**Background**

A small machine builder supplies job shops that turn short steel parts on both ends. These shops now use two hand-loaded lathes with a person at each. They need a twin-spindle lathe with gantry loading that takes a sawn blank, turns both ends and puts the finished part away, so that one person can tend several machines.

**Goals**

- Turn steel blanks 80 mm in diameter and 60 mm long (2.4 kg). Heavier parts of up to 3 kg will follow.
- Rough 2 mm deep at 0.25 mm a turn on the full diameter, and reach 4,000 rpm for small diameters.
- Hold turned diameters within 0.02 mm over a shift.
- Carry at least ten tools for each end.
- Hold at least 100 blanks and as many finished parts.
- Change the part in a chuck within 10 s.
- Let the operator take out a part for measuring without stopping production.
- Sell for about 300,000 euros.

**Constraints**

- Volume: 60 machines a year.
- Space in running order, with the operator's panel in any position: 4.4 m wide, 3.9 m deep, 3.5 m high.
- Mass: 7 t at most.
- Supply: 400 V three-phase, 45 kW; compressed air at 0.5 MPa.
- Duty: two shifts of wet cutting, with hot steel chips.
- Users' equipment that must fit: 8-inch power chucks with A2-6 mounting, 25 mm square turning tools and 32 mm round boring bars.
- The builder's lathe takes 300 mm between centres and its mill travels 1,000 by 500 mm. Turned and milled parts should fit them.
- Safety to ISO 23125.

---

**What the cut and the part demand**

At 2,200 N/mm², the roughing cut takes 2 × 0.25 × 2,200 = 1,100 N. On a radius of 40 mm that is 44 Nm. I size the structure for the spindle's peak torque instead: 124 Nm / 0.04 m = 3.1 kN at the tool. For handling, the worst case is 3 kg in each of a loader's two hands.

**Two equal halves, side by side**

| Question | Chosen | Rejected, and why |
|---|---|---|
| Spindles | Parallel, 440 mm apart, chucks facing the door | Opposed: each transfer ties up both spindles, and a headstock of about 290 kg must travel |
| Loaders | Two on one beam, with a turnover unit between | One: the second chuck waits while the first is served |
| Store | Stacks on a pallet loop beside the lathe | Flat tray: 100 places at 100 mm pitch need 1 m², far beyond the arm's 240 mm of depth travel |
| Base | Welded box tube with two short iron beds | One large casting: a big pattern for 60 a year, and too long for the mill |
| Spindle drive | Belt from a standard motor | Built-in motor: dearer, and a motor fault means opening the spindle |

The left half mirrors the right, so symmetric pieces serve both. The price aim decides the last two rows.

**Spindles from a 300 mm lathe**

The pulleys of 182 and 140 mm turn the motor's 48 Nm into 62 Nm at low speed, and let the spindle reach 4,500 rpm. Double-row roller bearings carry each end, and an angular-contact pair takes the thrust.

The shaft is made in two lengths, 296 and 290 mm, screwed together on ground registers each side of the thread. Two 6 mm cross pins could carry the peak torque alone: 124 / (2 × 0.0415) = 1.5 kN each, or 53 MPa.

The 182 mm pulley passes the headstock's 186 mm bore. The cartridge therefore comes out forwards as a unit once chuck, cylinder, belt, encoder head and sealing-air fitting are off.

**Keeping chips off the slides**

Both slides lie behind the chamber's rear wall. Each turret's 200 mm barrel reaches through, behind a wiper, a sliding cover and bellows. With a 140 mm bore and 401 mm from housing to tool tip, it bends 3,100 × 0.401³ / (3 × 210e9 × 5.97e-5) = 0.005 mm. The tool's lever of 325 mm also twists its 295 mm of length, which moves the tip 1,008 × 0.295 / (80e9 × 1.19e-4) × 325 = 0.010 mm. Both movements are tangential to the work and hardly change its diameter.

Each slide travels 155 mm. The turning tool reaches within 1 mm of the chuck jaws, which leave 40 mm of the blank free. The two ends together cover its length.

**Locking a turret that the motor cannot hold**

The turning tool's tip stands 325 mm from the turret's axis, so the peak cut twists it with 3.1 kN × 0.325 m = 1,008 Nm. The index motor gives 44 Nm. A hydraulic piston therefore wedges face teeth into a fixed and a turning ring.

With 30° flanks, the cut pushes the piston back with 15 kN. Oil at 3.5 MPa on 10,446 mm² gives 36.6 kN. Twelve return springs take off 3.7 kN, leaving over 32 kN. Only the flanks bear, so no play remains.

**Loaders under a 3.5 m ceiling**

A plain ram with 620 mm of travel fits the height, so no telescopic mast is needed. The wrist turns about a 45° axis and swaps a downward hand with a rearward one. One swing exchanges blank and finished part.

The beam is a 200 × 200 × 10 mm box. With both loaders (172 kg, estimated) at mid-span it sags about 0.06 mm over 2.57 m.

The two buffers at each end of the beam are rated 280 J together. A run into them at the motor's full 2.67 m/s would bring ½ × 86 × 2.67² = 307 J. The amplifier therefore limits the loader to 2.4 m/s along the beam, which makes 248 J, or 265 J with a 3 kg part in each hand. That leaves 15 J, which the motor's push of 1,050 N uses up in 14 mm of give. The ram's upper buffer is rated 70 J but gets 78 J from 39 kg at 2 m/s; the arm's are rated 12 J but get 12.4 J from 73 kg at 0.583 m/s. All three need lower speed limits or larger buffers before release.

**What each axis needs and has**

| Axis | Needs | Has |
|---|---|---|
| Spindle | 44 Nm | 62 Nm, 124 peak |
| Slides X, Z | 1.6 kN, half the peak cutting force | 6.2 kN: 11 Nm on 10 mm lead at 90 % |
| Turret index | 40 Nm: about 4.8 kg·m², 30° in 0.5 s | 44 Nm, 130 peak |
| Loader along beam | 860 N: 86 kg at 10 m/s² | 1,050 N peak |
| Loader in depth | 670 N: 67 kg at 10 m/s² | 1,800 N peak |
| Ram | 383 N: weight of 39 kg; 968 N rising at 15 m/s² | 460 N, 1,380 peak, with brake |
| Wrist | 3 Nm with one hand loaded | 4.6 Nm |
| Hand | 53 N: 3 kg rising at 8 m/s² | 112 N: 3 × 250 N at 0.15 friction |
| Stack lift | 206 N: eight blanks of 2.4 kg, with 1.8 kg of fork and plate | 800 N |
| Pallet loop | 614 N: 313 kg at 0.2 friction | 1,540 N: 250 Nm on 162 mm |

Loader and pallet masses are estimates. Two 3 kg parts bring the ram to 441 N, only 4 % under its 460 N, so it has to be weighed before its motor is ordered.

**Pieces at 60 machines a year**

| Family | Material | Process | What it asks of the shape |
|---|---|---|---|
| Beds, saddles, headstocks, turret housings | Cast iron | Sand cast, milled | 1.1° draft, 4 mm stock; bed 925 × 480 mm for the mill |
| Foundation, posts, beam | Mild steel S235 | Sawn tube and laser-cut plate, welded | Standard sections; rail strips ground after welding |
| Spindles | 42CrMo4 | Turned, ground | Two lengths |
| Sleeves, barrels | C45 | Turned; sleeves ground | Under 300 mm long |
| Toothed rings, pistons | 42CrMo4 | Turned, teeth milled, hardened, ground | Straight teeth |
| Turret discs, tool holders | C45 | Milled | Flat seats with a keyway |
| Carriages, arms, wrist blocks | Aluminium 6061-T6 | Milled | Plate and bar, to keep moving mass low |
| Rams | Aluminium 6061-T6 | Sawn box tube, drilled | Bore left raw |
| Covers | Steel DC01, 2.5 mm | Laser cut, bent | One bend radius; flanges end short of corners |

No family needs press tools, which also serves the price.

**Bought units, cables and hoses**

Motors, rails, ball screws, racks, bearings, chucks, grippers, rotary tables, conveyor and control are bought. Each loader's cables run through an energy chain on the rear roof. The wrist's line goes on through another beside the mast, then down inside the ram. Chuck and turret oil comes from one power unit with check valves, and a burst valve sits at each turret clamp.

**Building and servicing it**

1. Weld and level the foundation; fit the fluid units, beds and slides.
2. Mount headstocks and turrets. Align and tighten them, then drill and ream the dowel holes through both pieces. These stay matched pairs.
3. Fit conveyor, covers, panel and roofs, then posts, beam, turnover unit and loaders.
4. Add hood, doors, cabinet and tank; roll in the stockers and connect.

A 600 × 850 mm hatch on each side opens to belts, feed drives and fluid units. The stocker stands 192 mm in front of it, so it has to be unscrewed and rolled away first.

A stocker full of blanks weighs about 340 + 269 = 609 kg. Its four castors would share that at 152 kg each, but on an uneven floor three may carry it all: 609 / 3 = 203 kg. With 17 pallets that would become (340 + 9 + 326) / 3 = 225 kg. They are therefore bought for 250 kg each.

**Check against the brief**

| Target | Verdict |
|---|---|
| Blank size; 3 kg a hand | Blank met by the forces above, as the control keeps the ram to 8 m/s² with a part in hand; 3 kg to be tested for grip on wet parts |
| Roughing cut; 4,000 rpm | Met: 62 Nm against 44; 4,500 rpm |
| 0.02 mm over a shift | To be tested |
| Ten tools an end | Met: twelve stations, ten fitted |
| 100 blanks, 100 finished parts | Met for blanks of 60 mm: 14 pallets × 8 = 112 in each stocker. Missed for parts of 3 kg: 76 mm long at this diameter, they stack six high, which makes 84. The chain's 140 links have room for 17 pallets, eight links or 203 mm apart, which would make 17 × 6 = 102. How these pass each other and the guards all the way round the loop has still to be worked out |
| Change in 10 s | To be tested; the moves add up to 4.4 s at full speed, without acceleration |
| Part out for measuring | Not met until the flap locks below are drawn: a chute with a front flap on each side |
| 4.4 × 3.9 × 3.5 m | Met: 3.90 × 3.45 × 3.13 m, panel swung out and ram on its upper buffer |
| 7 t | Not shown: 6.2 t empty, but 6.97 t with a brim-full tank (0.23 t) and two full stockers (0.54 t); the finished weight has to be confirmed. With 17 full pallets in each stocker it would be 7.1 t, so at least 0.1 t has to be saved before they are added |
| 400 V, 45 kW | To be tested; 40.5 kW of listed loads, with each spindle at 11 kW, / 0.9 = 45 kW, which leaves no reserve. Both spindles at their 15 kW peak would make it 54 kW, so the drives need a common power limit |
| Air at 0.5 MPa | Met for the wrists: 4.6 Nm at that pressure against 3; the grippers' 250 N a jaw has still to be confirmed for it |
| Two shifts, wet, hot chips | To be tested for wipers, bellows and seals; the lives of bearings, screws and return springs have to be calculated |
| Users' chucks and tools | Met: A2-6 noses for 8-inch chucks, seats for 25 mm shanks, 32.02 mm bores for the bars |
| Builder's lathe and mill | Met: longest turned part 296 mm, with only 4 mm to spare (the 664 mm turret shaft is cut from ready-ground bar); largest milled part 925 × 480 mm |
| ISO 23125 | Missed as drawn; whether the doors' 2.5 mm sheet and panes stop a jaw thrown at 4,500 rpm must also be worked out |
| 300,000 euros | Not costed; served by the welded base, belt drives, bent sheet and shared pieces |

The safety shortfall has at least two causes:

- A 195 mm opening between stocker and hood lets a hand reach the loader. It needs a light curtain. How far from the loader it must stand depends on the loader's stopping time, which has to be measured.
- Reach through the chute flaps has to be assessed. Each chute is only about half a metre long, so an arm gets to the loader's hand: the flap needs a lock that opens only once that loader stands still, and keeps it still until the flap is shut; the spindles can cut on meanwhile. Room for the lock and its cable has to be found where the flap can still fold back.

Nothing parts the two loaders above the chamber roof, so either door stops both. Its lock opens only once both loaders and both turnover units stand still, and the safety controller keeps them still until the door is shut.

The model doesn't yet contain the light curtain, the flap locks and the three further pallets in each stocker; all must be settled before it is released.

Other weak spots I accept or still have to settle:

- The wrist brackets' plugs have 0.1 mm of room in raw tube bores. Some will need fitting by hand.
- Only screws locate the turret's gear cover, so the gear mesh is set at assembly.
- At 15 m/s² a 3 kg part would pull with 74 N, and the hands would hold only 112 / 74 = 1.5 times that, where 2 is usual. With a part in hand the control therefore starts and stops the ram at no more than 8 m/s², which makes 3 × (9.8 + 8) = 53 N and costs a little time at each change. That gives 112 / 53 = 2.1, but the friction of 0.15 is assumed and has to be tried on wet parts.

design.py (build123d, millimetres) builds the pieces and their assembly, and ends with product, the parts list, where each made piece names the folder of its shop programs. Its other words: bodies: what moves as one, the first standing still; joins: how the copies of a body hold; joints: a tree, each at 0 in the pose drawn; stops: copies that meet at the end of a range; couples: gears, screws, belts and cables; followers: pushed along until they touch; springs: their two ends; cables: drawn only; order: each copy with the way it comes from, and how far; show: about six seconds of the product at work; slings: cloth or cord fast to two bodies; yearly: how many are made in a year; spec: the ratings, loads, sizes and flows of such a product; drives: what moves each axis; tools: tool points with their payload; tolerances: datums, sizes and fits that matter, by piece. Part 1 of 6:

FILE: design.py
"""Twin-spindle lathe with two gantry loaders, a turnover unit and two stockers.

x runs to the right from the partition, y to the rear from the white front, z up from the floor.
The right half is described; the left half is its mirror image and shares every symmetric piece.
"""

import math
from collections import defaultdict, namedtuple
from contextlib import contextmanager
from functools import cache, partial
from types import SimpleNamespace

from build123d import *


# Sheet and castings
T = 2.5  # all covers
BEND_R = 2.5
RELIEF = T + BEND_R + 1.5  # a flange ends so far short of a corner
LIP = 30  # flanges that take screws
PANE_T, PANE_LAP = 4, 15
SHIELD_T, SHIELD_LAP, SHIELD_RIM = 15, 25, (20, 15)  # the panes that face the chucks, and their frames
STAY_WALL = 5  # small tubes, which take M5 screws
DRAFT = 1.1
LEAD = 0.8  # lead-in chamfers

# Plinth and white body
PLINTH_X, PLINTH_Y, PLINTH_LOW, PLINTH_SEAM = 1105, (20, 570), 15, 205
RECESS_W, RECESS_Z = 736, 130
BODY_X, BODY_Z = 1200, (400, 1520)
PILLAR_PATH = [(920, 0), (1040, -80), (1165, -80), (BODY_X, -45)]
SIDE_SEAM_Y, SIDE_LOW = 740, 170
APRON_X, APRON_SEAM, DOOR_SILL_Z = 900, 537, (948, 988)
PANEL_X, PANEL_Y, PANEL_Z = (480, 965), -70, (548, 1470)
GUARD_X, GUARD_Y, GUARD_Z = 1345, (120, 560), (895, 1378)

# Doors and hood
OPENING_X, DOOR_W, DOOR_TRAVEL = 475, 490, 400
DOOR_PATH = [(-32.5, 945), (-32.5, 1360), (30, 1450), (30, 1993)]
DOOR_WINDOWS = [((80, 445), (1047, 1317)), ((98, 406), (1613, 1912))]
SILL_RAIL_Z, TOP_RAIL_Z, DOOR_BLOCK_X = sum(DOOR_SILL_Z) / 2, 1967.5, (110, 430)
HOOD_X, HOOD_DEPTH, HOOD_Z = 1930, 1500, (1380, 2000)
WINDOW_X, WINDOW_Z, END_WINDOW_Y = [(565, 1175), (1235, 1845)], (1615, 1910), (120, 790)

# Pendant
PENDANT_X, PENDANT_Y, PENDANT_Z = 754, -330, 900
PENDANT_W, PENDANT_D, PENDANT_H = 494, 150, 600
PIVOT_X, PIVOT_Y, PIVOT_Z, PENDANT_POST_Y = 580, -115, (600, 660), -255
PIVOT_HOLE, PIVOT_WASHER, PIVOT_HEAD_ROOM, PIVOT_TAIL, PENDANT_SWING = 20.03, 3, 21, 22, (-60, 10)

# Foundation
SILL_Z, RUNNER_Z, DECK_Z = (60, 210), (210, 460), (460, 485)
TUBE_W, TUBE_WALL = 200, 8
FRAME_X, FRAME_Y = PLINTH_X - T, (PLINTH_Y[0] + T, 2050)
CROSS_Y, RUNNER_X = (330, 1050, 1950), (290, 800)
PAN_Z = (BODY_Z[0], BODY_Z[0] + 6)
WALL_Y, ROOF_Z = (903, 907), 1450
CABINET_X, CABINET_Y, CABINET_Z = 1150, (1730, 2050), (RUNNER_Z[1], 1940)
WALL_PORT, ROOF_PORT = (1050, 440), (820, 1400)
TANK_W, TANK_Y, TANK_H, CONVEYOR_END = 2400, (2050, 2515), 205, 2845

# Keyed shaft ends, along z from the motors' flanges
HUB_PLAY, HUB_PROUD = 0.02, 0.5  # hubs slide on; a pinion's stands beyond the shaft's end, so that its washer bears on it
MOTOR_SHAFT_D, MOTOR_SHAFT_L, PULLEY_WEB = 48, 105, 6
SERVO_SHAFT_D, SERVO_SHAFT_Z, SERVO_SHOULDER_D = 20, (-36, -4), 25
PINION_Z, PINION_HUB_Z = (-49, -25), (SERVO_SHAFT_Z[0] - HUB_PROUD, SERVO_SHAFT_Z[1])
PINION_HUB_D, PINION_WASHER_D, PINION_WASHER_T = 38, 28, 6
PULLEY_KEYWAY, PINION_KEYWAY = (14, 27.8), (6, 12.8)  # DIN 6885: width, and floor from the axis

# Spindle
SPINDLE_X, SPINDLE_Y, SPINDLE_Z = 220, 900, 1100  # y: the headstock's face
SPINDLE_BORE, NOSE_Z, CHUCK_D, CHUCK_FACE = 66, -65, 210, -160
SLEEVE_D, SLEEVE_PLAY, HEADSTOCK_L = 186, 0.02, 265
SHAFT_D, JOINT_Z, REGISTERS, CYLINDER_REGISTER = 97.5, 150, (83, 76), 80  # between the bearings, where the tail is screwed on
REAR_CAP_Z, PURGE_PORT = (268, 294), (0, -92, 276)
FRONT_GROOVE, REAR_GROOVE = (123, 113, -31, -28), (113, 103, 287, 290)  # of the labyrinths: floor, rim, from, to
PULLEY_D, MOTOR_PULLEY_D, BELT_Z, BELT_CENTRES = 182, 140, (315, 385), 225
MOTOR_FACE, MOTOR_STAND_Z, BELT_TAKE_UP = 415, (394, 409), (-3, 10)
RIBS, RIB_PITCH, RIB_DEPTH, RIB_TIP, RIB_ANGLE = 12, 4.7, 4.5, 0.7, 40  # ISO 9982 profile PL
RIB_Z = [sum(BELT_Z) / 2 + RIB_PITCH * (k - (RIBS - 1) / 2) for k in range(RIBS)]
NIP = 0.2  # a bearing cap stands off its housing by so much, and so clamps the rings
NOZZLE_AT = (24, 1393)
PEDESTAL_W, FOOT_W, FOOT_T, FOOT_BOLT_X = 244, 292, 30, 132
FOOT_CUTTER, FOOT_RUNOUT = 80, 68  # the side cutter's track on the feet
STOCK = 4  # machining stock on castings

# Slides
STROKE, TURRET_MIN_X, TURRET_X = 155, 510, 565
BED_X, BED_Y, BED_TOP = (60, 985), (910, 1390), 762
X_RAIL_Y, X_SCREW_Y, X_THRUST, X_BLOCK_X = (975, 1325), 1150, 820, 80
SADDLE_W, SADDLE_Y, SADDLE_Z = 300, (912, 1497), (810, 907)
Z_RAIL_X, Z_BLOCK_Y, Z_NUT_Y, Z_THRUST = 110, (1001, 1239), 1030, 1340
SLIDE_Y, SLIDE_Z = (945, 1295), (955, 980)
SCREW_D, SCREW_LEAD, SCREW_OVER_SEAT, SCREW_UNDER_SLIDE = 32, 10, 65, 45
THRUST_L, FEED_PLATE_Z, STOP_WASHER_T = 45, (125, 155), 8
OVERTRAVEL, RING_BUFFER_L, DATUM_H = 3, 20, 3  # from the control's limit to the buffer; the rails' datum shoulders
COVER_Z, COVER_X, BELLOWS_X, BELLOWS_TAB = (815, 1260), (-135, 285), SPINDLE_X + 124, 16
BELLOWS_BAR, BELLOWS_RIDGE = 9, 3
BELLOWS_SEAT = 1 + T + BELLOWS_BAR  # in front of the bulkhead
Guide = namedtuple("Guide", "rail_w rail_h block_w block_l height holes screw sink pitch")
HG35 = Guide(34, 29, 70, 112, 48, (50, 50), 8, 12, 80)
HG20 = Guide(20, 17.5, 44, 78, 30, (32, 36), 5, 8.5, 60)

# Turret, along its axis from the disc's rear face
DISC_Y, DISC_AF, DISC_T, STATIONS = 538, 380, 78, 12
HOLDER_W, HOLDER_L, HOLDER_FOOT, HOLDER_NECK, BAR_HEIGHT, KEY_W = 96, 76, 25, 52, 110, 16
SHANK, TURNING_HOLDER_H = 25, 90  # ISO 5610: the edge lies level with the shank's top
TOOTH_W, TOOTH_Z, TOOTH_GAP, FLANK, CLAMP_STROKE = 16, (25, 30), 0.5, 30, 6  # the width at half depth
COOLANT_PORT, SENSOR_PORT, COOLANT_R, COOLANT_D, COOLANT_Y = (58, 0), (-58, 0), 110, 8, 4
PISTON_D, PISTON_BACK, OIL_PORT, GUIDE_PIN = 130, 58, (0, 58), (0, 80)
CLAMP_FLOOR, COUPLING_D = PISTON_BACK + CLAMP_STROKE, 199.9
PISTON_GROOVE, DUST_GROOVE = (124.2, PISTON_D - 0.1, 66.5, 71.3), (120.9, 126, 4, 8.8)  # floor, rim, from, to
SPRING_D, SPRING_WIRE, SPRING_COILS, SPRING_L, SPRING_FREE = 16, 2.5, 6.5, 24, 36.5
CLAMP_Z, BARREL_Z, HOUSING_Z = (22, 112), (112, 407), (407, 687)
BARREL_D, TURRET_SHAFT_D, GEAR_Z = 200, 60, (658, 682)
MODULE, BACKLASH, GEAR_TEETH, INDEX_TEETH = 2.5, 0.1, 72, 24
GEAR_CENTRES = MODULE * (GEAR_TEETH + INDEX_TEETH) / 2

# Gantry
POST_X, POST_Y, POST_FOOT_Z = (1210, 1360), (805, 1055), (30, 110)
BEAM_X, BEAM_Y, BEAM_Z = 1915.5, (830, 1030), (1640, 1840)
STRIP_T, BEAM_RAIL_Y = 14.8, (865, 995)
LOADER_X, LOADER_DROP = {1: 570, -1: 952}, {1: 45, -1: 0}
LOADER_X_ENDS, LOADER_Z_ENDS, LOADER_Y_STROKE = (154, 1654), (-110, 130), 620
X_TEETH, Y_TEETH, X_PINION_Z, Y_PINION = 34, 26, 1765, (-75, 2130)
CARRIAGE_W, CARRIAGE_Y, CARRIAGE_BLOCK_X = 280, (815, 1060), 100
CARRIAGE_LOW = BEAM_Z[1] + STRIP_T + HG20.height
CARRIAGE_Z = (CARRIAGE_LOW, CARRIAGE_LOW + 25)
ARM_Z = (CARRIAGE_Z[1] + HG20.height, CARRIAGE_Z[1] + HG20.height + 25)
ARM_X, ARM_END, ARM_RAIL_X, ARM_BLOCK_Y = (-135, 80), 1230, 50, (860, 1010)
ARM_SCREW_Z, ARM_NUT_Y, ARM_SUPPORT_Y, ARM_MOTOR_Y = ARM_Z[1] + 35, 920, 1100, 1205
RAM_W, RAM_Y, RAM_Z, RAM_WALL = 90, (305, 415), (1835, 3117.5), 8
RAM_PLATE_Y, RAM_PLATE_Z, RAM_RAIL_X, RAM_BLOCK_Z = (445, 465), (1938, 2250), 22, (1978, 2210)
BUFFER_D, BUFFER_L, TALL_BUFFER_L, ARM_BUFFER_L, RAM_OVERTRAVEL = 40, 40, 80, 25, 10
STOP_L, STOP_H, RAM_RUN_ON, ARM_RUN_ON = 40, 42, 25, 10  # the rails go on for as far as the buffers give
MAST_HEAD_X, MAST_HEAD_Z, MAST_LOW = -135, 2785, 1840
CHAIN_X, CHAIN_Y, CHAIN_W, CHAIN_T, CHAIN_TOP = -105, (360, 510), 50, 26, 2950
CHAIN_ENDS, LINK_PITCH, LINK_WALL = (MAST_HEAD_Z + 15, 2320), 36, 5
WRIST_Y, WRIST_Z, WRIST_FACE, WRIST_NECK = 420, 1700, 45, 35
TABLE_H, HAND_L, JAW_H, FINGER_L = 60, 55, 12, 35  # rotary table, gripper, its jaw and finger
TURNOVER_X, TURNOVER_Y, TURNOVER_STROKE = 232, 770, 75
BLANK_D, BLANK_L = 80, 60
GRIP_AT, GRIP_GROOVES = 2, (19, 24, 29)  # a finger meets the blank with so much stroke left; its grooves
FINGER_FACE = BLANK_D / 2 - GRIP_AT
HATCH_X, HATCH_Y, SHUTTER_TRAVEL = (110, 330), (180, 750), 240

# Stocker
STOCKER_X, STOCKER_W, STOCKER_L, STOCKER_Z = 1672, 555, 1830, (652, 1185)
STAND_W, STAND_L, STAND_LOW = 400, 1780, 90
CANOPY_Y, CANOPY_Z, STOCKER_WINDOW_Z = 650, 1250, (790, 1140)
REAR_CANOPY_Y, REAR_CANOPY_Z, SKYLIGHT = 1325, 1270, (46, 380)
TABLE_Z, FLOOR_Z = (STOCKER_Z[0], STOCKER_Z[0] + 8), (STAND_LOW, STAND_LOW + 8)
PALLET_D, PALLET_PITCH, LOOP_R, SPROCKET_Y, LIFT_STROKE = 180, 254, 162, (280, 1550), 450
SHELF_Z, SPROCKET_Z, LIFT_ROD_X, POLE_R = 590, (625, 640), 26, 47
PICK_Y = SPROCKET_Y[0] + PALLET_PITCH
PALLET_LEAD, CHAIN_TAKE_UP, PALLET_Z = 72, 8, TABLE_Z[1] + 3

# Materials and finishes
S235, DC01, C45, ALLOY = "mild steel S235", "steel DC01", "steel C45", "alloy steel 42CrMo4"
IRON, ALU, STAINLESS, BRONZE = "cast iron", "aluminium 6061-T6", "stainless steel 304", "phosphor bronze"
DARK, BLACK, WHITE, GREEN, GREY = "#3b3e45 paint", "#25252a paint", "#ececec paint", "#c6dc3c paint", "#5b636d paint"
BRIGHT, BLACKENED, ANODISED = "steel", "blackened steel", "aluminium"
MOTOR_LEAD, SIGNAL_LEAD, PLAIN_LEAD, EARTH_LEAD = "#e2661c rubber", "#2f8f4e rubber", "black rubber", "#a9c22f rubber"
AIR_LINE = "#2f6fc0 rubber"

# Metric screws: pitch, clearance hole, cap head, counterbore, key. Cap screws are 12.9; all go in with medium threadlocker.
Thread = namedtuple("Thread", "pitch clear head counterbore key")
METRIC = {
    3: Thread(0.5, 3.4, 5.5, 6.5, 2.5),
    4: Thread(0.7, 4.5, 7, 8, 3),
    5: Thread(0.8, 5.5, 8.5, 10, 4),
    6: Thread(1, 6.6, 10, 11, 5),
    8: Thread(1.25, 9, 13, 15, 6),
    10: Thread(1.5, 11, 16, 18, 8),
    12: Thread(1.75, 13.5, 18, 20, 10),
    16: Thread(2, 17.5, 24, 26, 14),
    20: Thread(2.5, 22, 30, 33, 17),
}
CLINCH_HOLE, CLINCH_H, PORT_THREAD_L = 6.4, 2, 12  # M5 self-clinching nut; ISO 9974 ports with a pitch of 1
PIN_PLAY, PIN_SLOT = 0.02, 2  # of a blind dowel in the piece that it locates; a slot is so much longer than wide
SCREW_LENGTHS = {  # kept in stock
    4: (16,),
    5: (8, 10, 12, 16, 20, 25),
    6: (16, 20, 25, 30, 35, 50, 70),
    8: (16, 20, 25, 30, 35, 45, 70),
    10: (20, 25, 30, 35, 40, 45, 50, 60, 110),
    12: (25, 30, 100, 110),
    16: (50,),
}
UP, DOWN, OUT, IN, REAR, FRONT = (0, 0, 1), (0, 0, -1), (1, 0, 0), (-1, 0, 0), (0, 1, 0), (0, -1, 0)
PLUS_Y, MINUS_Y, PLUS_Z, MINUS_Z = REAR, FRONT, UP, DOWN  # the same, in the frame of a shaft
ADD, CUT = Mode.ADD, Mode.SUBTRACT


# ---------------------------------------------------------------- features

PLANES = {"x": Plane.YZ, "y": Plane.ZX, "z": Plane.XY}


def ends(size):
    """A size is (from, to), or a width about zero."""
    return tuple(sorted(size)) if isinstance(size, tuple) else (-size / 2, size / 2)


def middle(size):
    return sum(ends(size)) / 2


def length(size):
    return ends(size)[1] - ends(size)[0]


def grown(size, by):
    return ends(size)[0] - by, ends(size)[1] + by


def ring(d, count, start=0):
    """Places on a pitch circle."""
    turns = [math.radians(start + 360 * k / count) for k in range(count)]
    return [(d / 2 * math.cos(a), d / 2 * math.sin(a)) for a in turns]


def grid(xs, ys, zs):
    """Every combination of the given coordinates."""
    xs, ys, zs = (v if hasattr(v, "__iter__") else [v] for v in (xs, ys, zs))
    return [(x, y, z) for x in xs for y in ys for z in zs]


def both(offset, about=0):
    return about - offset, about + offset


def circle_at(z, d, count, start=0, centre=(0, 0)):
    return [(centre[0] + x, centre[1] + y, z) for x, y in ring(d, count, start)]


def block(x, y, z, mode=ADD):
    with Locations((middle(x), middle(y), middle(z))):
        Box(length(x), length(y), length(z), mode=mode)


def rod(d, span, axis="z", at=((0, 0),), mode=ADD):
    """Rounds along an axis; places are given in the two other coordinates, in the order x, y, z."""
    with BuildSketch(PLANES[axis].offset(ends(span)[0])) as section:
        with Locations(*[p[::-1] if axis == "y" else p for p in at]):
            Circle(d / 2)
    extrude(section.sketch, length(span), mode=mode)


def slots(wide, reach, span, at):
    """Slots through a plate that lies across z; what sits in them can be set along y by reach."""
    with BuildSketch(Plane.XY.offset(span[0])) as section:
        with Locations(*[(p[0], p[1] + middle(reach)) for p in at]):
            SlotCenterToCenter(length(reach), wide, rotation=90)
    extrude(section.sketch, length(span), mode=CUT)


def outline(plane, corners):
    """A polygon; a corner with a third number is rounded to that radius."""
    with BuildSketch(plane) as section:
        points = [c[:2] for c in corners]
        turning = sum(a[0] * b[1] - a[1] * b[0] for a, b in zip(points, points[1:] + points[:1]))
        Polygon(*(points if turning > 0 else points[::-1]), align=None)
        for u, v, radius in (c for c in corners if len(c) > 2 and c[2]):
            fillet(section.vertices().sort_by_distance((u, v, 0))[0], radius)
    return section.sketch


def prism(axis, corners, span, mode=ADD, draft=0):
    """An outline extruded along an axis; with draft it narrows from the first end of the span to the second."""
    start, end = span if isinstance(span, tuple) else ends(span)
    corners = [(c[1], c[0], *c[2:]) if axis == "y" else c for c in corners]
    face = outline(PLANES[axis].offset(start), corners).face()
    extrude(face if end > start else -face, abs(end - start), taper=draft, mode=mode)


def oblong(u, v, r=0):
    (u0, u1), (v0, v1) = ends(u), ends(v)
    return [(u0, v0, r), (u1, v0, r), (u1, v1, r), (u0, v1, r)]


def octagon(u, v, c):
    (u0, u1), (v0, v1) = ends(u), ends(v)
    return [(u0 + c, v0), (u1 - c, v0), (u1, v0 + c), (u1, v1 - c), (u1 - c, v1), (u0 + c, v1), (u0, v1 - c), (u0, v0 + c)]


def box_tube(axis, u, v, wall, span, r=None):
    r = 2 * wall if r is None else r
    prism(axis, oblong(u, v, r), span)
    prism(axis, oblong(grown(u, -wall), grown(v, -wall), max(r - wall, 0)), span, CUT)


def folded(axis, path, span, t=T):
    """Sheet bent along a path, which is one of its faces; the metal lies to the left of the path."""
    ways = [(Vector(*b) - Vector(*a)).normalized() for a, b in zip(path, path[1:])]
    inner = BEND_R * t / T
    face, back = [], []
    for point, before, after in zip(path, ways[:1] + ways, ways + ways[-1:]):
        turn = before.cross(after).Z
        shift = Vector(-before.Y - after.Y, before.X + after.X) * (t / (1 + before.dot(after)))
        radii = (0, 0) if abs(turn) < 1e-9 else (inner + t, inner) if turn > 0 else (inner, inner + t)
        face.append((*point, radii[0]))
        back.append((point[0] + shift.X, point[1] + shift.Y, radii[1]))
    prism(axis, face + back[::-1], ends(span))


def tray(x, y, z):
    """A sheet across y, at the first y, with four flanges that reach to the second."""
    for axis, (a, b), span in (("z", ends(x), z), ("x", ends(z), x)):
        path = [(a, y[1]), (a, y[0]), (b, y[0]), (b, y[1])]
        path = path if axis == "z" else [p[::-1] for p in path[::-1]]
        folded(axis, path if y[1] > y[0] else path[::-1], grown(span, -RELIEF))


def turned(start, outside, inside=(), lead=LEAD, mode=ADD):
    """A body about z. Outside and inside are steps (diameter, up to z) from start on; every outer edge gets a lead-in."""

    def steps(rows):
        return [Vector(d / 2, z) for (d, end), begin in zip(rows, [start] + [r[1] for r in rows]) for z in (begin, end)]

    points = steps(outside) + steps(inside or [(0, outside[-1][1])])[::-1]
    corners = []
    for a, b, c in zip(points[-1:] + points, points, points[1:] + points[:1]):
        edge = lead and b.X > 0 and (b - a).cross(c - b).Z > 0 and min((b - a).length, (c - b).length) > 2.2 * lead
        corners += [b + (p - b).normalized() * lead for p in (a, c)] if edge else [b]
    revolve(outline(Plane.XZ, [(p.X, p.Y) for p in corners]), Axis.Z, mode=mode)


def spur_teeth(teeth, span, first=90):
    """An involute wheel of 20 degrees, with a tooth at the angle first."""
    pitch = MODULE * teeth / 2
    base, root, tip = pitch * math.cos(math.radians(20)), pitch - 1.25 * MODULE, pitch + MODULE

    def involute(r):
        angle = math.acos(min(base / r, 1))
        return math.tan(angle) - angle

    def flank(r, tooth, hand):
        half = (math.pi * MODULE / 2 - BACKLASH) / (2 * pitch) + involute(pitch) - involute(r)
        angle = math.radians(first) + 2 * math.pi * tooth / teeth + hand * half
        return r * math.cos(angle), r * math.sin(angle)

    low = max(base, root)
    with BuildLine() as tooth:
        for hand in (-1, 1):
            ThreePointArc(flank(low, 0, hand), flank(pitch, 0, hand), flank(tip, 0, hand))
            if low > root:
                Line(flank(root, 0, hand), flank(low, 0, hand))
        RadiusArc(flank(tip, 0, -1), flank(tip, 0, 1), -tip)
        RadiusArc(flank(root, 0, 1), flank(root, 1, -1), -root)
    with BuildSketch(Plane.XY.offset(span[0])) as wheel:
        make_face([edge.rotate(Axis.Z, 360 * k / teeth) for k in range(teeth) for edge in tooth.edges()])
    extrude(wheel.sketch, length(span), dir=PLUS_Z)


def belt_loop(first, second, centres, span, mode=ADD):
    """The area that a belt encloses, round a wheel at the origin and one further along -y."""
    lean = math.asin((first - second) / 2 / centres)
    a = (first / 2 * math.cos(lean), -first / 2 * math.sin(lean))
    b = (second / 2 * math.cos(lean), -centres - second / 2 * math.sin(lean))
    with BuildSketch(Plane.XY.offset(span[0])) as loop:
        with BuildLine():
            ThreePointArc(a, (0, first / 2), (-a[0], a[1]))
            Line((-a[0], a[1]), (-b[0], b[1]))
            ThreePointArc((-b[0], b[1]), (0, -centres - second / 2), b)
            Line(b, a)
        make_face()
    extrude(loop.sketch, length(span), dir=PLUS_Z, mode=mode)


# ---------------------------------------------------------------- list of pieces and hole table

pieces, places, holes = {}, defaultdict(list), defaultdict(list)
# kind: clear, counterbore, tapped, blind, port, tooling, recess, passage, reamed, pinned (reamed with its mate), slot
ScrewHole = namedtuple("ScrewHole", "kind at along d depth lengthwise", defaults=[None])


def drill_depth(hole):
    return hole.depth + 3 * METRIC[hole.d].pitch


def screw_holes(name):
    """Cuts the holes that the screwed joints have entered for this piece."""
    cutters = []
    for hole in holes[name]:
        if hole.kind == "slot":
            cutters.append(Plane(hole.at, x_dir=hole.lengthwise, z_dir=hole.along).location * slot_cutter(hole.d, hole.depth))
            continue
        shape = [(0, -0.02), (hole.d / 2, -0.02), (hole.d / 2, hole.depth), (0, hole.depth)]
        if hole.kind == "blind" and "folder" in pieces[name]:
            core = (hole.d - METRIC[hole.d].pitch) / 2
            shape[3:] = [(core, hole.depth), (core, drill_depth(hole)), (0, drill_depth(hole) + 0.6 * core)]
        if hole.kind == "port":
            shape[2:3] = [(hole.d / 2, PORT_THREAD_L), (hole.d / 2 - 0.5, PORT_THREAD_L), (hole.d / 2 - 0.5, hole.depth)]
        if hole.kind in ("port", "recess", "passage", "reamed", "pinned"):
            shape[-1] = (0, hole.depth + 0.6 * shape[-2][0])
        cutters.append(Plane(hole.at, z_dir=hole.along).location * cutter(tuple(shape)))
    if cutters:
        add(cutters, mode=CUT)


def tooling_holes(make, spots, along, thick, sunk=()):
    """Holes by which a piece too wide for the vise is screwed to the mill's plate; sunk at the near (0) or far (1) end."""
    for spot in spots:
        mouths = spot, tuple(a + b * thick for a, b in zip(spot, along))
        holes[make.name].append(ScrewHole("tooling", spot, along, METRIC[6].clear, thick))
        holes[make.name] += [ScrewHole("recess", mouths[end], tuple((1 - 2 * end) * c for c in along), 16, 7) for end in sunk]


@cache
def cutter(shape):
    with BuildPart() as tool:
        revolve(outline(Plane.XZ, list(shape)), Axis.Z)
    return tool.part.solid()


@cache
def slot_cutter(wide, depth):
    with BuildPart() as tool:
        with BuildSketch(Plane.XY.offset(-0.02)):
            SlotCenterToCenter(PIN_SLOT, wide)
        extrude(amount=depth + 0.02)
    return tool.part.solid()


def piece(entry, handed=False):
    """Lists a piece under its function's name. Its last feature is its screw holes. A handed piece has a left twin."""

    def listed(body):
        folder = body.__name__.removeprefix("make_")
        name = folder.replace("_", " ").capitalize()

        @cache
        def make():
            shape = body()
            with BuildPart() as drilled:
                add(shape)
                screw_holes(name)
            return drilled.part

        make.name, make.left, make.undrilled = name, f"Left {name.lower()}" if handed else name, body
        pieces[name] = entry if "bought" in entry else {"folder": folder, **entry}
        if handed:
            pieces[make.left] = {"folder": f"left_{folder}", **entry}
        return make

    return listed


def made(material, finish, handed=False, **more):
    return piece({"material": material, "finish": finish, **more}, handed)


def bought(title, kg, finish=BRIGHT, **more):
    return piece({"bought": title, "grams": round(kg * 1000), "finish": finish, **more})


def thread(male, d, pitch, start, end):
    return {"male": male, "d": d, "pitch": pitch, "from": [0, 0, start], "to": [0, 0, end]}


@cache
def make_screw(standard, d, long):
    size = METRIC[d]
    with BuildPart() as screw:
        if standard == "ISO4762":
            turned(-long, [(d, 0), (size.head, d)], lead=0.08 * d)
        else:
            turned(-long, [(d, 0)], lead=0.5)
        if standard == "ISO7380":
            revolve(outline(Plane.XZ, [(0, 0), (0.95 * d, 0), (0.95 * d, 0.12 * d), (0.5 * d, 0.55 * d), (0, 0.55 * d)]), Axis.Z)
        top, key = {"ISO4762": (d, size.key), "ISO7380": (0.55 * d, 0.6 * d), "ISO4026": (0, d / 2)}[standard]
        prism("z", ring(key / math.cos(math.pi / 6), 6), (top - 0.4 * d, top), CUT)
    return screw.part


@cache
def make_dowel(d, long):
    with BuildPart() as pin:
        turned(0, [(d, long)], lead=0.1 * d)
    return pin.part


def hex_nut(d, flats, high):
    prism("z", ring(flats / math.cos(math.pi / 6), 6), (0, high))
    rod(d, (0, 2 * high), mode=CUT)


@piece({"bought": "ISO4032 M12"})
def make_nut():
    with BuildPart() as nut:
        hex_nut(12, 18, 10.8)
    return nut.part


@piece({"bought": "CLINCH M5"})
def make_clinch_nut():
    with BuildPart() as nut:
        turned(-0.9, [(CLINCH_HOLE, 0), (8.7, CLINCH_H)], [(5, CLINCH_H)], 0)
    return nut.part


# ---------------------------------------------------------------- putting together

here = SimpleNamespace(side=1, frame=Location(), body="frame", steps=[])
order, bodies, placed = here.steps, {"frame": []}, {}
joins, joints, couples, followers, drives, stops, slings, springs, cables, tools, reamed_together = ([] for _ in range(11))


@cache
def facing(z, y):
    y = Vector(y or (REAR if abs(Vector(z).normalized().Z) > 0.99 else UP))
    return Plane((0, 0, 0), x_dir=y.cross(Vector(z)), z_dir=z).location


def aim(origin, z, y=None):
    """A frame with its z along the given way, and its y up unless given."""
    return Location(tuple(origin)) * facing(tuple(z), y and tuple(y))


def rows(frame):
    """A frame's x, y and z axis and its origin, as the columns of three rows."""
    matrix = frame.wrapped.Transformation()
    return [[matrix.Value(row, column) for column in (1, 2, 3, 4)] for row in (1, 2, 3)]


def carried(p, digits):
    return [round(hand * sum(a * b for a, b in zip(row, p)), digits) + 0.0 for hand, row in zip((here.side, 1, 1), rows(here.frame))]


def point(p):
    return carried((*p, 1), 4)


def direction(way):
    return carried((*way, 0), 9)


def sided(name):
    return name if name in ("frame", "pendant") else f"{'right' if here.side > 0 else 'left'} {name}"


@contextmanager
def within(frame=Location(), body=None):
    """What follows is given in this frame, and belongs to this body."""
    before = here.frame, here.body
    here.frame, here.body = here.frame * frame, body or here.body
    yield
    here.frame, here.body = before


@contextmanager
def built_aside(name, way=UP, travel=600, path=None):
    outer, here.steps = here.steps, []
    yield
    way_in = {"path": [direction(move) for move in path]} if path else {"from": direction(way), "travel": travel}
    outer += [{"group": sided(name), "steps": here.steps}, {"put": ["@" + sided(name)], **way_in}]
    here.steps = outer


def put(make, at=Location(), way=UP, body=None, travel=300, **step):
    """Places a copy, which comes from the given way; with no way it goes in with the copy before."""
    name = make if isinstance(make, str) else make.name if here.side > 0 else make.left
    _, y, z, origin = zip(*rows(at))
    where = aim(point(origin), direction(z), direction(y))
    places[name].append(where)
    copy = f"{name}-{len(places[name])}"
    placed[copy] = SimpleNamespace(name=name, where=where, body=body or here.body, steps=here.steps, bench=[])
    bodies.setdefault(sided(body or here.body), []).append(copy)
    if step:
        here.steps.append({"put": [copy], **step})
    elif way:
        here.steps.append({"put": [copy], "from": direction(way), "travel": travel})
    else:
        here.steps[-1]["put"].append(copy)
    return copy


def put_all(make, ats, way=UP, body=None, travel=300):
    return [put(make, at, None if k else way, body, travel) for k, at in enumerate(ats)]


def comes_by(*moves):
    """What was put last comes round a corner; the moves lead from its place outward."""
    here.steps[-1] = {"put": here.steps[-1]["put"], "path": [direction(move) for move in moves]}


def join(kind, copy, *others):
    joins.extend([copy, other, kind] for other in others)


weld, press, glue, clamp = (partial(join, kind) for kind in ("weld", "press", "glue", "clamp"))


def in_piece(copy, spot):
    """A spot in the coordinates of the copy's piece."""
    return tuple(round(c, 3) for c in (placed[copy].where.inverse() * Pos(*point(spot))).position)


def enter_hole(copy, kind, mouth, way, d, depth, lengthwise=None):
    """Enters a hole in the table of the copy's piece; way points out of its mouth."""
    name, back = placed[copy].name, rows(placed[copy].where.inverse())
    at, along = ([hand * sum(a * b for a, b in zip(row, p)) for row in back] for hand, p in ((1, (*point(mouth), 1)), (-1, direction(way))))
    hole = ScrewHole(kind, tuple(round(c, 3) for c in at), tuple(round(c, 7) for c in along), d, depth, lengthwise)
    end = [round(a + b * depth, 3) for a, b in zip(at, along)]
    if not any((h.kind, h.d) == (kind, d) and min(math.dist(h.at, at), math.dist(h.at, end)) < 0.01 for h in holes[name]):
        holes[name].append(hole)
        if kind in ("tapped", "blind") and "bought" in pieces[name]:
            tapped = {"male": False, "d": d, "pitch": METRIC[d].pitch, "from": hole.at, "to": end}
            pieces[name].setdefault("threads", []).append(tapped)


def screw_name(standard, d, long):
    name = f"{dict(ISO4762='Cap screw', ISO7380='Button screw', ISO4026='Set screw')[standard]} M{d}x{long}"
    pieces[name] = {"bought": f"{standard} M{d}x{long}"}
    return name


def clinch(sheet, spots, way, wall):
    """M5 nuts behind the spots, pressed in at the bench before the sheet goes to its place."""
    entry, back, group = placed[sheet], -Vector(way), f"{sheet} with nuts"
    if not entry.bench:
        entry.bench.append({"put": [sheet]})
        k, step = next((k, step) for k, step in enumerate(entry.steps) if sheet in step.get("put", ()))
        step["put"].remove(sheet)
        entry.steps[k : k + 1] = [{"group": group, "steps": entry.bench}, {**step, "put": ["@" + group]}] + [step] * bool(step["put"])
    outer, here.steps = here.steps, entry.bench
    for spot, nut in zip(spots, put_all(make_clinch_nut, [aim(Vector(spot) + back * wall, back) for spot in spots], tuple(back), entry.body, 3)):
        enter_hole(sheet, "clear", spot, way, CLINCH_HOLE, wall)
        press(nut, sheet)
    here.steps = outer


def bolt(d, through, into, spots, way, grip, sink=0, wall=None, standard="ISO4762", bite=1.3, room=2, under=(None, 0), clear=None):
    """Screws at spots on the face of the tapped piece. Their heads bear grip further along way, sunk by sink.
    The thread is blind, or goes through a wall of the given thickness; a wall thinner than the screw gets clinch nuts.
    through is None for a piece that has its slots already; under is a piece between the two, and its thickness.
    clear is a wider clearance hole, for screws that stand far apart."""
    thin, (packing, packed) = wall and wall < d, under
    grip += packed
    reach = wall + CLINCH_H if thin else min(bite * d, wall + 1.5 if wall else 99)
    long = next(n for n in SCREW_LENGTHS[d] if n >= grip + reach - 1e-6)
    if thin:
        assert d == 5
        clinch(into, spots, way, wall)
    for k, spot in enumerate(spots):
        head, mouth = ([a + b * reach for a, b in zip(spot, way)] for reach in (grip, grip + sink))
        if through:
            enter_hole(through, "clear", mouth, way, clear or METRIC[d].clear, grip + sink - packed)
        if packing:
            enter_hole(packing, "clear", Vector(spot) + Vector(way) * packed, way, METRIC[d].clear, packed)
        if sink:
            enter_hole(through, "counterbore", mouth, way, METRIC[d].counterbore, sink)
        if not thin:
            enter_hole(into, "tapped" if wall else "blind", spot, way, d, wall or math.ceil(long - grip + 1.6 * METRIC[d].pitch))
        put(screw_name(standard, d, long), aim(head, way), None if k else way, placed[into].body, long + sink + room)


def cover_screws(through, into, spots, way, wall=T, grip=T, **more):
    bolt(5, through, into, spots, way, grip, wall=wall, standard="ISO7380", bite=1.1, **more)


def set_screws(into, spots, way, wall, long=16):
    """M10 set screws whose tips bear at the spots."""
    for k, spot in enumerate(spots):
        enter_hole(into, "tapped", Vector(spot) + Vector(way) * wall, way, 10, wall + 1)
        put(screw_name("ISO4026", 10, long), aim(Vector(spot) + Vector(way) * long, way), None if k else way, placed[into].body, wall + 2)


def dowel(d, long, onto, into, spots, way, through=0):
    """Pins in reamed holes across a joint's face. Two blind ones go in ahead of the piece put last, which has a hole and a slot in line.
    For the others, both pieces are aligned and screwed tight, then drilled and reamed H7 as one; they stay a pair."""
    name, deep = f"Dowel {d}x{long}", long - through if through else long / 2
    pieces[name] = {"bought": f"ISO2338 {d}x{long}"}
    later = [] if through else [here.steps.pop()]
    pins = put_all(name, [aim(Vector(spot) - Vector(way) * deep, way) for spot in spots], way, placed[into].body, long + 2)
    for spot, pin in zip(spots, pins):
        enter_hole(into, "pinned" if through else "reamed", spot, way, d, deep + 1)
        if through:
            enter_hole(onto, "pinned", Vector(spot) + Vector(way) * through, way, d, through + 1)
        press(pin, into)
    pair = [placed[onto].name, placed[into].name]
    if not through:
        first, second = sorted(spots, key=partial(in_piece, onto))
        line = Vector(in_piece(onto, second)) - Vector(in_piece(onto, first))
        enter_hole(onto, "reamed", first, -Vector(way), d + PIN_PLAY, deep + 1)
        enter_hole(onto, "slot", second, -Vector(way), d + PIN_PLAY, deep + 1, tuple(line.normalized()))
    elif pair not in reamed_together:
        reamed_together.append(pair)
    here.steps += later


def buffer(make, into, spot, way, d=8):
    """An end buffer on its stud. It points along the travel, and so is struck on its face."""
    enter_hole(into, "blind", spot, way, d, d + 4)
    return put(make, aim(spot, way), way, placed[into].body, 15)


def fit_port(make, into, spot, way, depth, d=10, y=None):
    enter_hole(into, "port", spot, way, d, depth)
    return put(make, aim(spot, way, y), way, placed[into].body, 40)


def joint(kind, name, on, at, axis, span=None, **more):
    """The moving body takes the joint's name. On the left, hinges turn the mirrored way."""
    hand = here.side if kind == "hinge" else 1
    entry = {"name": sided(name), "type": kind, "on": sided(on), "moves": sided(name), "at": point(at)}
    joints.append({**entry, "axis": [hand * c for c in direction(axis)], **({"range": list(span)} if span else {}), **more})


hinge, slide = partial(joint, "hinge"), partial(joint, "slide")


def drive(name, by, rated, peak, speed, **more):
    drives.append({"joint": sided(name), "by": list(by), "rated": rated, "peak": peak, "speed": speed, **more})


def couple(follows, driver, between, **more):
    couples.append({"follows": sided(follows), "drive": sided(driver), "between": list(between), **more})


def stop(name, at, *between):
    stops.append({"joint": sided(name), "at": at, "between": list(between)})


def cable(d, finish, *corners):
    """A cable from plug to plug, rounded at its corners; a corner may go on with its body, if that isn't the frame, and its radius."""
    spots, owners = [Vector(c[:3]) for c in corners], [sided(c[3] if len(c) > 3 else "frame") for c in corners]
    legs = [b - a for a, b in zip(spots, spots[1:])]
    shares = [leg.length * (0.9 if k in (0, len(legs) - 1) else 0.48) for k, leg in enumerate(legs)]
    bends = [0, *(min(c[4] if len(c) > 4 else 5 * d, a, b) for c, a, b in zip(corners[1:], shares, shares[1:])), 0]
    through = []
    for k, way in enumerate(leg.normalized() for leg in legs):
        through += [[owners[j], point(spots[j] + way * hand * bends[j]), direction(way)] for j, hand in ((k, 1), (k + 1, -1))]
    cables.append({"d": d, "finish": finish, "through": through})


# ---------------------------------------------------------------- guides, bearings and motors

GUIDE_35, GUIDE_20 = "profile rail guide HG35", "profile rail guide HG20"
X_RAIL_L = 2 * X_BLOCK_X + HG35.block_l + STROKE + 2 * OVERTRAVEL
Z_RAIL_L = length(Z_BLOCK_Y) + HG35.block_l + STROKE + 2 * OVERTRAVEL
BEAM_RAIL_L = 1815
ARM_RAIL_L = length(ARM_BLOCK_Y) + HG20.block_l + length(LOADER_Z_ENDS) + 2 * ARM_RUN_ON
RAM_RAIL_L = length(RAM_BLOCK_Z) + HG20.block_l + LOADER_Y_STROKE + 2 * RAM_RUN_ON
DOOR_RAIL_L = length(DOOR_BLOCK_X) + HG20.block_l + DOOR_TRAVEL


def rail_section(size, play=0):
    w, h = size.rail_w / 2 + play, size.rail_h
    half = [(w, -play), (w, 0.35 * h), (w - 0.12 * h, 0.47 * h), (w - 0.12 * h, 0.62 * h), (w, 0.74 * h), (w, h + play)]
    return half + [(-x, y) for x, y in half[::-1]]


def rail(size, long):
    with BuildPart() as bar:
        prism("z", rail_section(size), (1, long - 1))
    return bar.part


def rail_block(size):
    with BuildPart() as runner:
        block(size.block_w, (0.16 * size.height, size.height), 0.7 * size.block_l)
        block(size.block_w - 2, (0.16 * size.height, size.height - 2), size.block_l)  # end caps and wipers
        prism("z", rail_section(size, 0.03), size.block_l, CUT)
    return runner.part


@bought(GUIDE_35, 2.7)
def make_x_rail():
    return rail(HG35, X_RAIL_L)


@bought(GUIDE_35, 3.2)
def make_z_rail():
    return rail(HG35, Z_RAIL_L)


@bought(GUIDE_35, 1.4)
def make_large_block():
    return rail_block(HG35)


@bought(GUIDE_20, 3.9)
def make_beam_rail():
    return rail(HG20, BEAM_RAIL_L)


@bought(GUIDE_20, 1.0)
def make_arm_rail():
    return rail(HG20, ARM_RAIL_L)


@bought(GUIDE_20, 2.2)
def make_ram_rail():
    return rail(HG20, RAM_RAIL_L)


@bought(GUIDE_20, 1.8)
def make_door_rail():
    return rail(HG20, DOOR_RAIL_L)


@bought(GUIDE_20, 0.35)
def make_small_block():
    return rail_block(HG20)


def stud_buffer(d, long, stud):
    with BuildPart() as bumper:
        turned(-stud - 2, [(stud, 0), (d, long)])
    return bumper.part


@bought("polyurethane end buffer 40 x 40 on a steel base with M8 stud, 70 J", 0.09, "black plastic", threads=[thread(True, 8, 1.25, 0, -10)])
def make_buffer():
    return stud_buffer(BUFFER_D, BUFFER_L, 8)


@bought("polyurethane end buffer 40 x 80 on a steel base with M8 stud, 140 J", 0.15, "black plastic", threads=[thread(True, 8, 1.25, 0, -10)])
def make_tall_buffer():
    return stud_buffer(BUFFER_D, TALL_BUFFER_L, 8)


@bought("polyurethane end buffer 20 x 25 on a steel base with M6 stud, 12 J", 0.02, "black plastic", threads=[thread(True, 6, 1, 0, -8)])
def make_arm_buffer():
    return stud_buffer(20, ARM_BUFFER_L, 6)


@bought("polyurethane ring buffer 50 x 33 x 20 for ball screws", 0.03, "black plastic")
def make_ring_buffer():
    with BuildPart() as bumper:
        turned(0, [(50, RING_BUFFER_L)], [(SCREW_D + 1, RING_BUFFER_L)])
    return bumper.part


@bought("polyurethane end buffer 16 x 20 with M5 stud", 0.01, "black plastic", threads=[thread(True, 5, 0.8, 0, -8)])
def make_door_buffer():
    with BuildPart() as bumper:
        turned(-8, [(5, 0), (16, 20)], lead=0.5)
    return bumper.part


def grommet_ring(hole, wall):
    with BuildPart() as bush:
        turned(-wall - 2, [(hole + 2, -wall), (hole, 0), (hole + 8, 3)], [(hole - 8, 3)], 0)
    return bush.part


@bought("cable grommet for a hole of 24 in 2.5", 0.004, "black rubber", material="rubber")
def make_small_grommet():
    return grommet_ring(24, T)


@bought("cable grommet for a hole of 24 in 4", 0.005, "black rubber", material="rubber")
def make_wall_grommet():
    return grommet_ring(24, length(WALL_Y))


@bought("multi-cable membrane grommet with strain relief, IP54, for a hole of 80 in 2.5", 0.04, "black rubber", material="rubber")
def make_large_grommet():
    return grommet_ring(80, T)


@bought("multi-cable membrane grommet with strain relief, IP54, for a hole of 100 in 2.5", 0.06, "black rubber", material="rubber")
def make_floor_grommet():
    return grommet_ring(100, T)


@bought("cable grommet for a hole of 25 in 8", 0.006, "black rubber", material="rubber")
def make_ram_grommet():
    return grommet_ring(25, RAM_WALL)


@bought("cable grommet for a hole of 50 in 8", 0.012, "black rubber", material="rubber")
def make_stand_grommet():
    return grommet_ring(50, length(FLOOR_Z))


def grommet(make, sheet, spot, way):
    join("snap", put(make, aim(spot, way), way, travel=20), sheet)


def bearing_ring(bore, outside, wide, outer, rows=1):
    """One ring of a bearing."""
    wall = (outside - bore) / 4
    lanes = [both(wide / rows / 4, wide * (k + 0.5) / rows) for k in range(rows)]
    with BuildPart() as race:
        turned(0, [(outside if outer else bore + wall, wide)], [(outside - 1.2 * wall if outer else bore, wide)])
        for lane in lanes:
            turned(lane[0] - 0.02 * outer, [(outside - 0.8 * wall + 0.04 * outer, lane[1] + 0.02 * outer)],
                   [(bore + wall / 2, lane[1] + 0.02 * outer)], 0, CUT if outer else ADD)
    return race.part


NN3020 = "double-row roller bearing NN3020, 100 x 150 x 37, greased for life"
PAIR_7020 = "angular contact ball bearing pair 7020 DB, 100 x 150 x 48, greased for life"
NN3018, PAIR_25TAC = "double-row roller bearing NN3018, 90 x 140 x 37, greased for life", "thrust ball bearing pair 25TAC62 DB, 25 x 62 x 30"
BALL_6012 = "sealed ball bearing 6012, 60 x 95 x 18"


@bought(NN3020, 1.0)
def make_front_bearing_outer():
    return bearing_ring(100, 150, 37, True, 2)


@bought(NN3020, 1.2)
def make_front_bearing_inner():
    return bearing_ring(100, 150, 37, False, 2)


@bought(PAIR_7020, 1.2)
def make_axial_bearing_outer():
    return bearing_ring(100, 150, 48, True, 2)


@bought(PAIR_7020, 1.3)
def make_axial_bearing_inner():
    return bearing_ring(100, 150, 48, False, 2)


@bought(NN3018, 0.9)
def make_rear_bearing_outer():
    return bearing_ring(90, 140, 37, True, 2)


@bought(NN3018, 1.1)
def make_rear_bearing_inner():
    return bearing_ring(90, 140, 37, False, 2)


@bought(PAIR_25TAC, 0.25)
def make_thrust_bearing_outer():
    return bearing_ring(25, 62, 30, True, 2)


@bought(PAIR_25TAC, 0.25)
def make_thrust_bearing_inner():
    return bearing_ring(25, 62, 30, False, 2)


@bought(BALL_6012, 0.2)
def make_turret_bearing_outer():
    return bearing_ring(60, 95, 18, True)


@bought(BALL_6012, 0.22)
def make_turret_bearing_inner():
    return bearing_ring(60, 95, 18, False)


def rotor(shaft_d, shaft_l, drum_d, drum, play=0, mode=ADD):
    """A motor's shaft and drum behind its flange at z = 0; with play, their room in the stator."""
    steps = [(shaft_d + play, drum[0] - play), (drum_d + 10 * play, drum[1] + play), (shaft_d + play, drum[1] + 15 + play)]
    turned(-shaft_l, steps, lead=0 if play else LEAD, mode=mode)


SPINDLE_MOTOR = "spindle motor 7.5/11/15 kW, 48 Nm, 6000 rpm, 400 V, with encoder and fan"
FEED_SERVO = "servo motor 1.8 kW, 11 Nm, 3000 rpm, 400 V, with absolute encoder"
GEARED_SERVO = "servo motor 1 kW, 3.2 Nm, 3000 rpm, with brake, absolute encoder and planetary reducer 5:1"
ARM_SERVO = "servo motor 400 W, 1.3 Nm, 3000 rpm, with absolute encoder"


@bought(SPINDLE_MOTOR, 60, "black paint")
def make_spindle_motor():
    with BuildPart() as motor:
        prism("z", oblong(204, 204, 12), (0, 18))
        rod(179.9, (-5, 0))
        prism("z", octagon(200, 200, 68), (18, 330))
        rod(180, (330, 395))  # fan cowl
        block(250, 90, (220, 320))  # terminal boxes
        rotor(MOTOR_SHAFT_D, 110, 110, (50, 290), 0.1, CUT)
    return motor.part


@bought(SPINDLE_MOTOR, 20)
def make_spindle_motor_rotor():
    with BuildPart() as shaft:
        rotor(MOTOR_SHAFT_D - HUB_PLAY, MOTOR_SHAFT_L, 110, (50, 290))
        block(PULLEY_KEYWAY[0], (20, 27.5), (-98, -32))  # DIN 6885 key 14 x 9
    return shaft.part


@bought(FEED_SERVO, 9, "black paint")
def make_feed_servo():
    with BuildPart() as motor:
        prism("z", oblong(129, 129, 8), (0, 14))
        rod(109.9, (-6, 0))
        prism("z", octagon(128, 128, 40), (14, 160))
        turned(160, [(100, 205)], lead=6)  # encoder
        block(44, (60, 88), (110, 154))  # plug
        rotor(24, 58, 64, (30, 135), 0.1, CUT)
    return motor.part


@bought(FEED_SERVO, 3)
def make_feed_servo_rotor():
    with BuildPart() as shaft:
        rotor(24, 58, 64, (30, 135))
    return shaft.part


@bought(GEARED_SERVO, 5, "black paint")
def make_geared_servo():
    with BuildPart() as motor:
        prism("z", oblong(88, 88, 6), (0, 10))
        rod(79.9, (-3, 75))  # reducer
        prism("z", octagon(80, 80, 19), (75, 205))  # motor and brake
        turned(205, [(70, 235)], lead=4)  # encoder
        block(30, (38, 58), (165, 200))  # plug
        rotor(SERVO_SHOULDER_D, -SERVO_SHAFT_Z[1], 44, (20, 170), 0.1, CUT)
    return motor.part


@bought(GEARED_SERVO, 1.5)
def make_geared_servo_shaft():
    with BuildPart() as shaft:
        rotor(SERVO_SHOULDER_D, -SERVO_SHAFT_Z[1], 44, (20, 170))
        turned(SERVO_SHAFT_Z[0], [(SERVO_SHAFT_D - HUB_PLAY, 0)])
        block(PINION_KEYWAY[0], (8, 12.5), grown(SERVO_SHAFT_Z, -2))  # DIN 6885 key 6 x 6
    return shaft.part

@bought(ARM_SERVO, 1.1, "black paint")
def make_arm_servo():
    with BuildPart() as motor:
        prism("z", oblong(60, 60, 4), (0, 8))
        rod(49.9, (-3, 0))
        prism("z", octagon(60, 60, 18), (8, 115))
        block(24, (28, 44), (80, 110))  # plug
        rotor(14, 32, 30, (15, 80), 0.1, CUT)
    return motor.part


@bought(ARM_SERVO, 0.4)
def make_arm_servo_rotor():
    with BuildPart() as shaft:
        rotor(14, 32, 30, (15, 80))
    return shaft.part


def pinion(teeth):
    """A pinion in its place on the geared servo's shaft. The key is fitted without play; washer and screw lie sunk in its face."""
    with BuildPart() as wheel:
        spur_teeth(teeth, PINION_Z)
        rod(PINION_WASHER_D + 2, PINION_Z, mode=CUT)
        turned(PINION_HUB_Z[0], [(PINION_HUB_D, PINION_HUB_Z[1])], [(SERVO_SHAFT_D, PINION_HUB_Z[1])], 0.5)
        block(PINION_KEYWAY[0], (0, PINION_KEYWAY[1]), PINION_HUB_Z, CUT)
    return wheel.part


def guide(make, size, seat, frame, long, blocks=(), body=None, wall=None, every=1):
    """A rail screwed to its seat from the frame's origin along z, and its blocks, slid on from the far end."""
    with within(frame):
        bar = put(make, way=PLUS_Y, body=placed[seat].body)
        spots = grid(0, 0, range(20, round(long) - 12, every * size.pitch))
        bolt(size.screw, bar, seat, spots, PLUS_Y, size.rail_h - size.sink, size.sink, wall)
        make_block = make_large_block if size is HG35 else make_small_block
        return [put(make_block, Pos(0, 0, z), PLUS_Z, body, long - z + size.block_l / 2 + 1) for z in blocks]


def bolt_to_blocks(size, plate, blocks, grip, sink=0, standard="ISO4762"):
    for runner in blocks:
        _, y, z, origin = ((here.side * u, v, w) for u, v, w in zip(*rows(placed[runner].where)))
        with within(here.frame.inverse() * aim(origin, z, y)):
            spots = grid(ends(size.holes[0]), size.height, ends(size.holes[1]))
            bolt(size.screw, plate, runner, spots, PLUS_Y, grip, sink, standard=standard, bite=1)


def bearing(outer, inner, at, way, housing, body):
    rings = put(outer, at, way, placed[housing].body), put(inner, at, None, body)
    press(rings[0], housing)  # a transition fit against a shoulder
    return rings[1]


def geared_servo(name, plate, make_pinion, spin=0):
    """A geared servo on the plate's face at z = 0, and its pinion beyond the plate.
    A screw in the shaft's centre thread draws the pinion against the shoulder, so no force passes through the bearings."""
    motor = put(make_geared_servo, body=placed[plate].body), put(make_geared_servo_shaft, Rot(0, 0, spin), None, name)
    bolt(6, motor[0], plate, circle_at(0, 100, 4, 45), PLUS_Z, 10, wall=20)
    wheel = put(make_pinion, Rot(0, 0, spin), MINUS_Z, name)
    washer = put(make_pinion_washer, Pos(0, 0, PINION_HUB_Z[0]), MINUS_Z, name)
    bolt(6, washer, motor[1], [(0, 0, SERVO_SHAFT_Z[0])], MINUS_Z, PINION_WASHER_T + HUB_PROUD)
    hinge(name, placed[plate].body, (0, 0, 0), PLUS_Z)
    return motor, wheel


# ---------------------------------------------------------------- foundation

SILL_X = FRAME_X - TUBE_W / 2
STUB = 100
STUB_Y = (FRAME_Y[0] + 60, PLINTH_Y[1] - 60)
STAY_X, STAY_W, LINER_Z, PAD_T = (PIVOT_X, APRON_X - 20), 100, (PAN_Z[1], 940), 20
HEADSTOCK_WINDOW, SLOPE_L = oblong(244, (-181, 124), 12), 850
PANEL_BRACKET_X, PANEL_BRACKET_Z, PIVOT_SCREWS = both(65, 730), (700, 860), grid(both(18, PIVOT_X), 0, middle(PIVOT_Z))


@made(S235, DARK)
def make_side_member():
    with BuildPart() as tube:
        box_tube("y", TUBE_W, length(SILL_Z), TUBE_WALL, length(FRAME_Y))
    return tube.part


@made(S235, DARK)
def make_cross_member():
    with BuildPart() as tube:
        box_tube("x", TUBE_W, length(SILL_Z), TUBE_WALL, 2 * SILL_X - TUBE_W)
    return tube.part


@made(S235, DARK)
def make_runner():
    with BuildPart() as tube:
        box_tube("y", TUBE_W, length(RUNNER_Z), 10, (0, FRAME_Y[1] - BED_Y[0]))
    return tube.part


@made(S235, DARK, handed=True)
def make_deck():
    with BuildPart() as plate:
        prism("z", oblong((55, 1000), (BED_Y[0], CABINET_Y[0] - 5), 10), DECK_Z)
    return plate.part


@made(S235, DARK)
def make_pan_stub():
    with BuildPart() as tube:
        box_tube("z", STUB, STUB, 5, (0, PAN_Z[0] - SILL_Z[1]))
    return tube.part


@made(S235, DARK)
def make_chip_pan():
    with BuildPart() as plate:
        prism("z", oblong(2 * (BODY_X - T), (T, WALL_Y[1]), 3), PAN_Z)
        prism("z", oblong(300, (200, 860), 20), PAN_Z, CUT)  # chips fall through to the conveyor
    return plate.part


@made(S235, WHITE)
def make_bulkhead():
    with BuildPart() as wall:
        x = BODY_X - T
        folded("z", [(-x, WALL_Y[0] + 50), (-x, WALL_Y[0]), (x, WALL_Y[0]), (x, WALL_Y[0] + 50)], (PAN_Z[1], BODY_Z[1] - T), 4)
        for side in (1, -1):
            prism("y", [(side * SPINDLE_X + x, SPINDLE_Z + z, r) for x, z, r in HEADSTOCK_WINDOW], WALL_Y, CUT)
            prism("y", oblong((side * 400, side * 775), (841, SPINDLE_Z + 106), 10), WALL_Y, CUT)  # the barrel's way
        rod(24, WALL_Y, "y", [WALL_PORT], CUT)
        rod(16.5, WALL_Y, "y", [(x, NOZZLE_AT[1]) for x in both(NOZZLE_AT[0])], CUT)
    return wall.part


@made(S235, WHITE)
def make_partition():
    with BuildPart() as wall:
        prism("x", [(45, PAN_Z[1]), (WALL_Y[0], PAN_Z[1]), (WALL_Y[0], ROOF_Z), (45, ROOF_Z)], 4)
    return wall.part


@made(S235, WHITE)
def make_chip_slope():
    with BuildPart() as slope:
        folded("y", [(0, 0), (60, 0), (995, 380), (995, 440)], SLOPE_L)
    return slope.part


@made(S235, WHITE)
def make_splash_cowl():
    with BuildPart() as cowl:
        folded("y", [(0, 0), (55, 100), (0, 140)], 120)
    return cowl.part


@made(S235, WHITE)
def make_front_stay():
    with BuildPart() as tube:
        box_tube("z", STAY_W, 40, STAY_WALL, (0, DOOR_SILL_Z[0] - PAN_Z[1]))
    return tube.part


@made(S235, WHITE)
def make_splash_liner():
    """The pan's rim, from the front stay round to the bulkhead. Its x stands upright."""
    x = BODY_X - T
    with BuildPart() as liner:
        folded("x", [(WALL_Y[0], x - LIP), (WALL_Y[0], x), (20, x), (20, STAY_X[1] + STAY_W / 2)], length(LINER_Z))
    return liner.part


@made(S235, WHITE, handed=True)
def make_pocket_liner():
    """Shuts the door's pocket off from the chamber."""
    x, y = OPENING_X - 45, WALL_Y[0] - SLOPE_L - T
    with BuildPart() as liner:
        folded("z", [(x, y + LIP), (x, y), (BODY_X - 2 * T, y)], (505, ROOF_Z - BEND_R))
        rod(22, (y, y + T), "y", [(u, w) for u, _, w in grid(PANEL_BRACKET_X, 0, PANEL_BRACKET_Z) + PIVOT_SCREWS], CUT)  # for the driver
    return liner.part


@made(S235, BLACK)
def make_sill():
    with BuildPart() as tube:
        box_tube("x", (0, 40), DOOR_SILL_Z, STAY_WALL, 2 * APRON_X)
    return tube.part


@made(DC01, WHITE)
def make_skirt():
    with BuildPart() as sheet:
        block(2 * APRON_X, (0, T), (BODY_Z[0], APRON_SEAM - 1))
    return sheet.part


@bought("levelling foot M20, 100 across", 0.8, BLACKENED, threads=[thread(True, 20, 2.5, 18, 80)])
def make_levelling_foot():
    with BuildPart() as foot:
        turned(0, [(100, 10), (20, 80)], lead=2)
        prism("z", ring(34.6, 6), (10, 18))
    return foot.part


@made(S235, DARK)
def make_levelling_pad():
    with BuildPart() as pad:
        block(60, 60, (0, PAD_T))
    return pad.part


@piece({"bought": "ISO4035 M20"})
def make_levelling_nut():
    with BuildPart() as nut:
        hex_nut(20, 30, 10)
    return nut.part


def level(tube, x, y, z, way=DOWN):
    """A foot and its lock nut in a pad, which is welded under the tube, or inside it from its open end."""
    low = z - PAD_T if way == DOWN else z + TUBE_WALL
    pad = put(make_levelling_pad, Pos(x, y, low), way)
    weld(pad, tube)
    enter_hole(pad, "tapped", (x, y, low), DOWN, 20, PAD_T)
    enter_hole(tube, "clear", (x, y, z), DOWN, METRIC[20].clear, TUBE_WALL)
    with built_aside(f"foot for {pad}", DOWN):
        put(make_levelling_foot, Pos(x, y, 0))
        put(make_levelling_nut, Pos(x, y, min(low, z) - 10))


def on_both_sides():
    for here.side in (1, -1):
        yield here.side
    here.side = 1
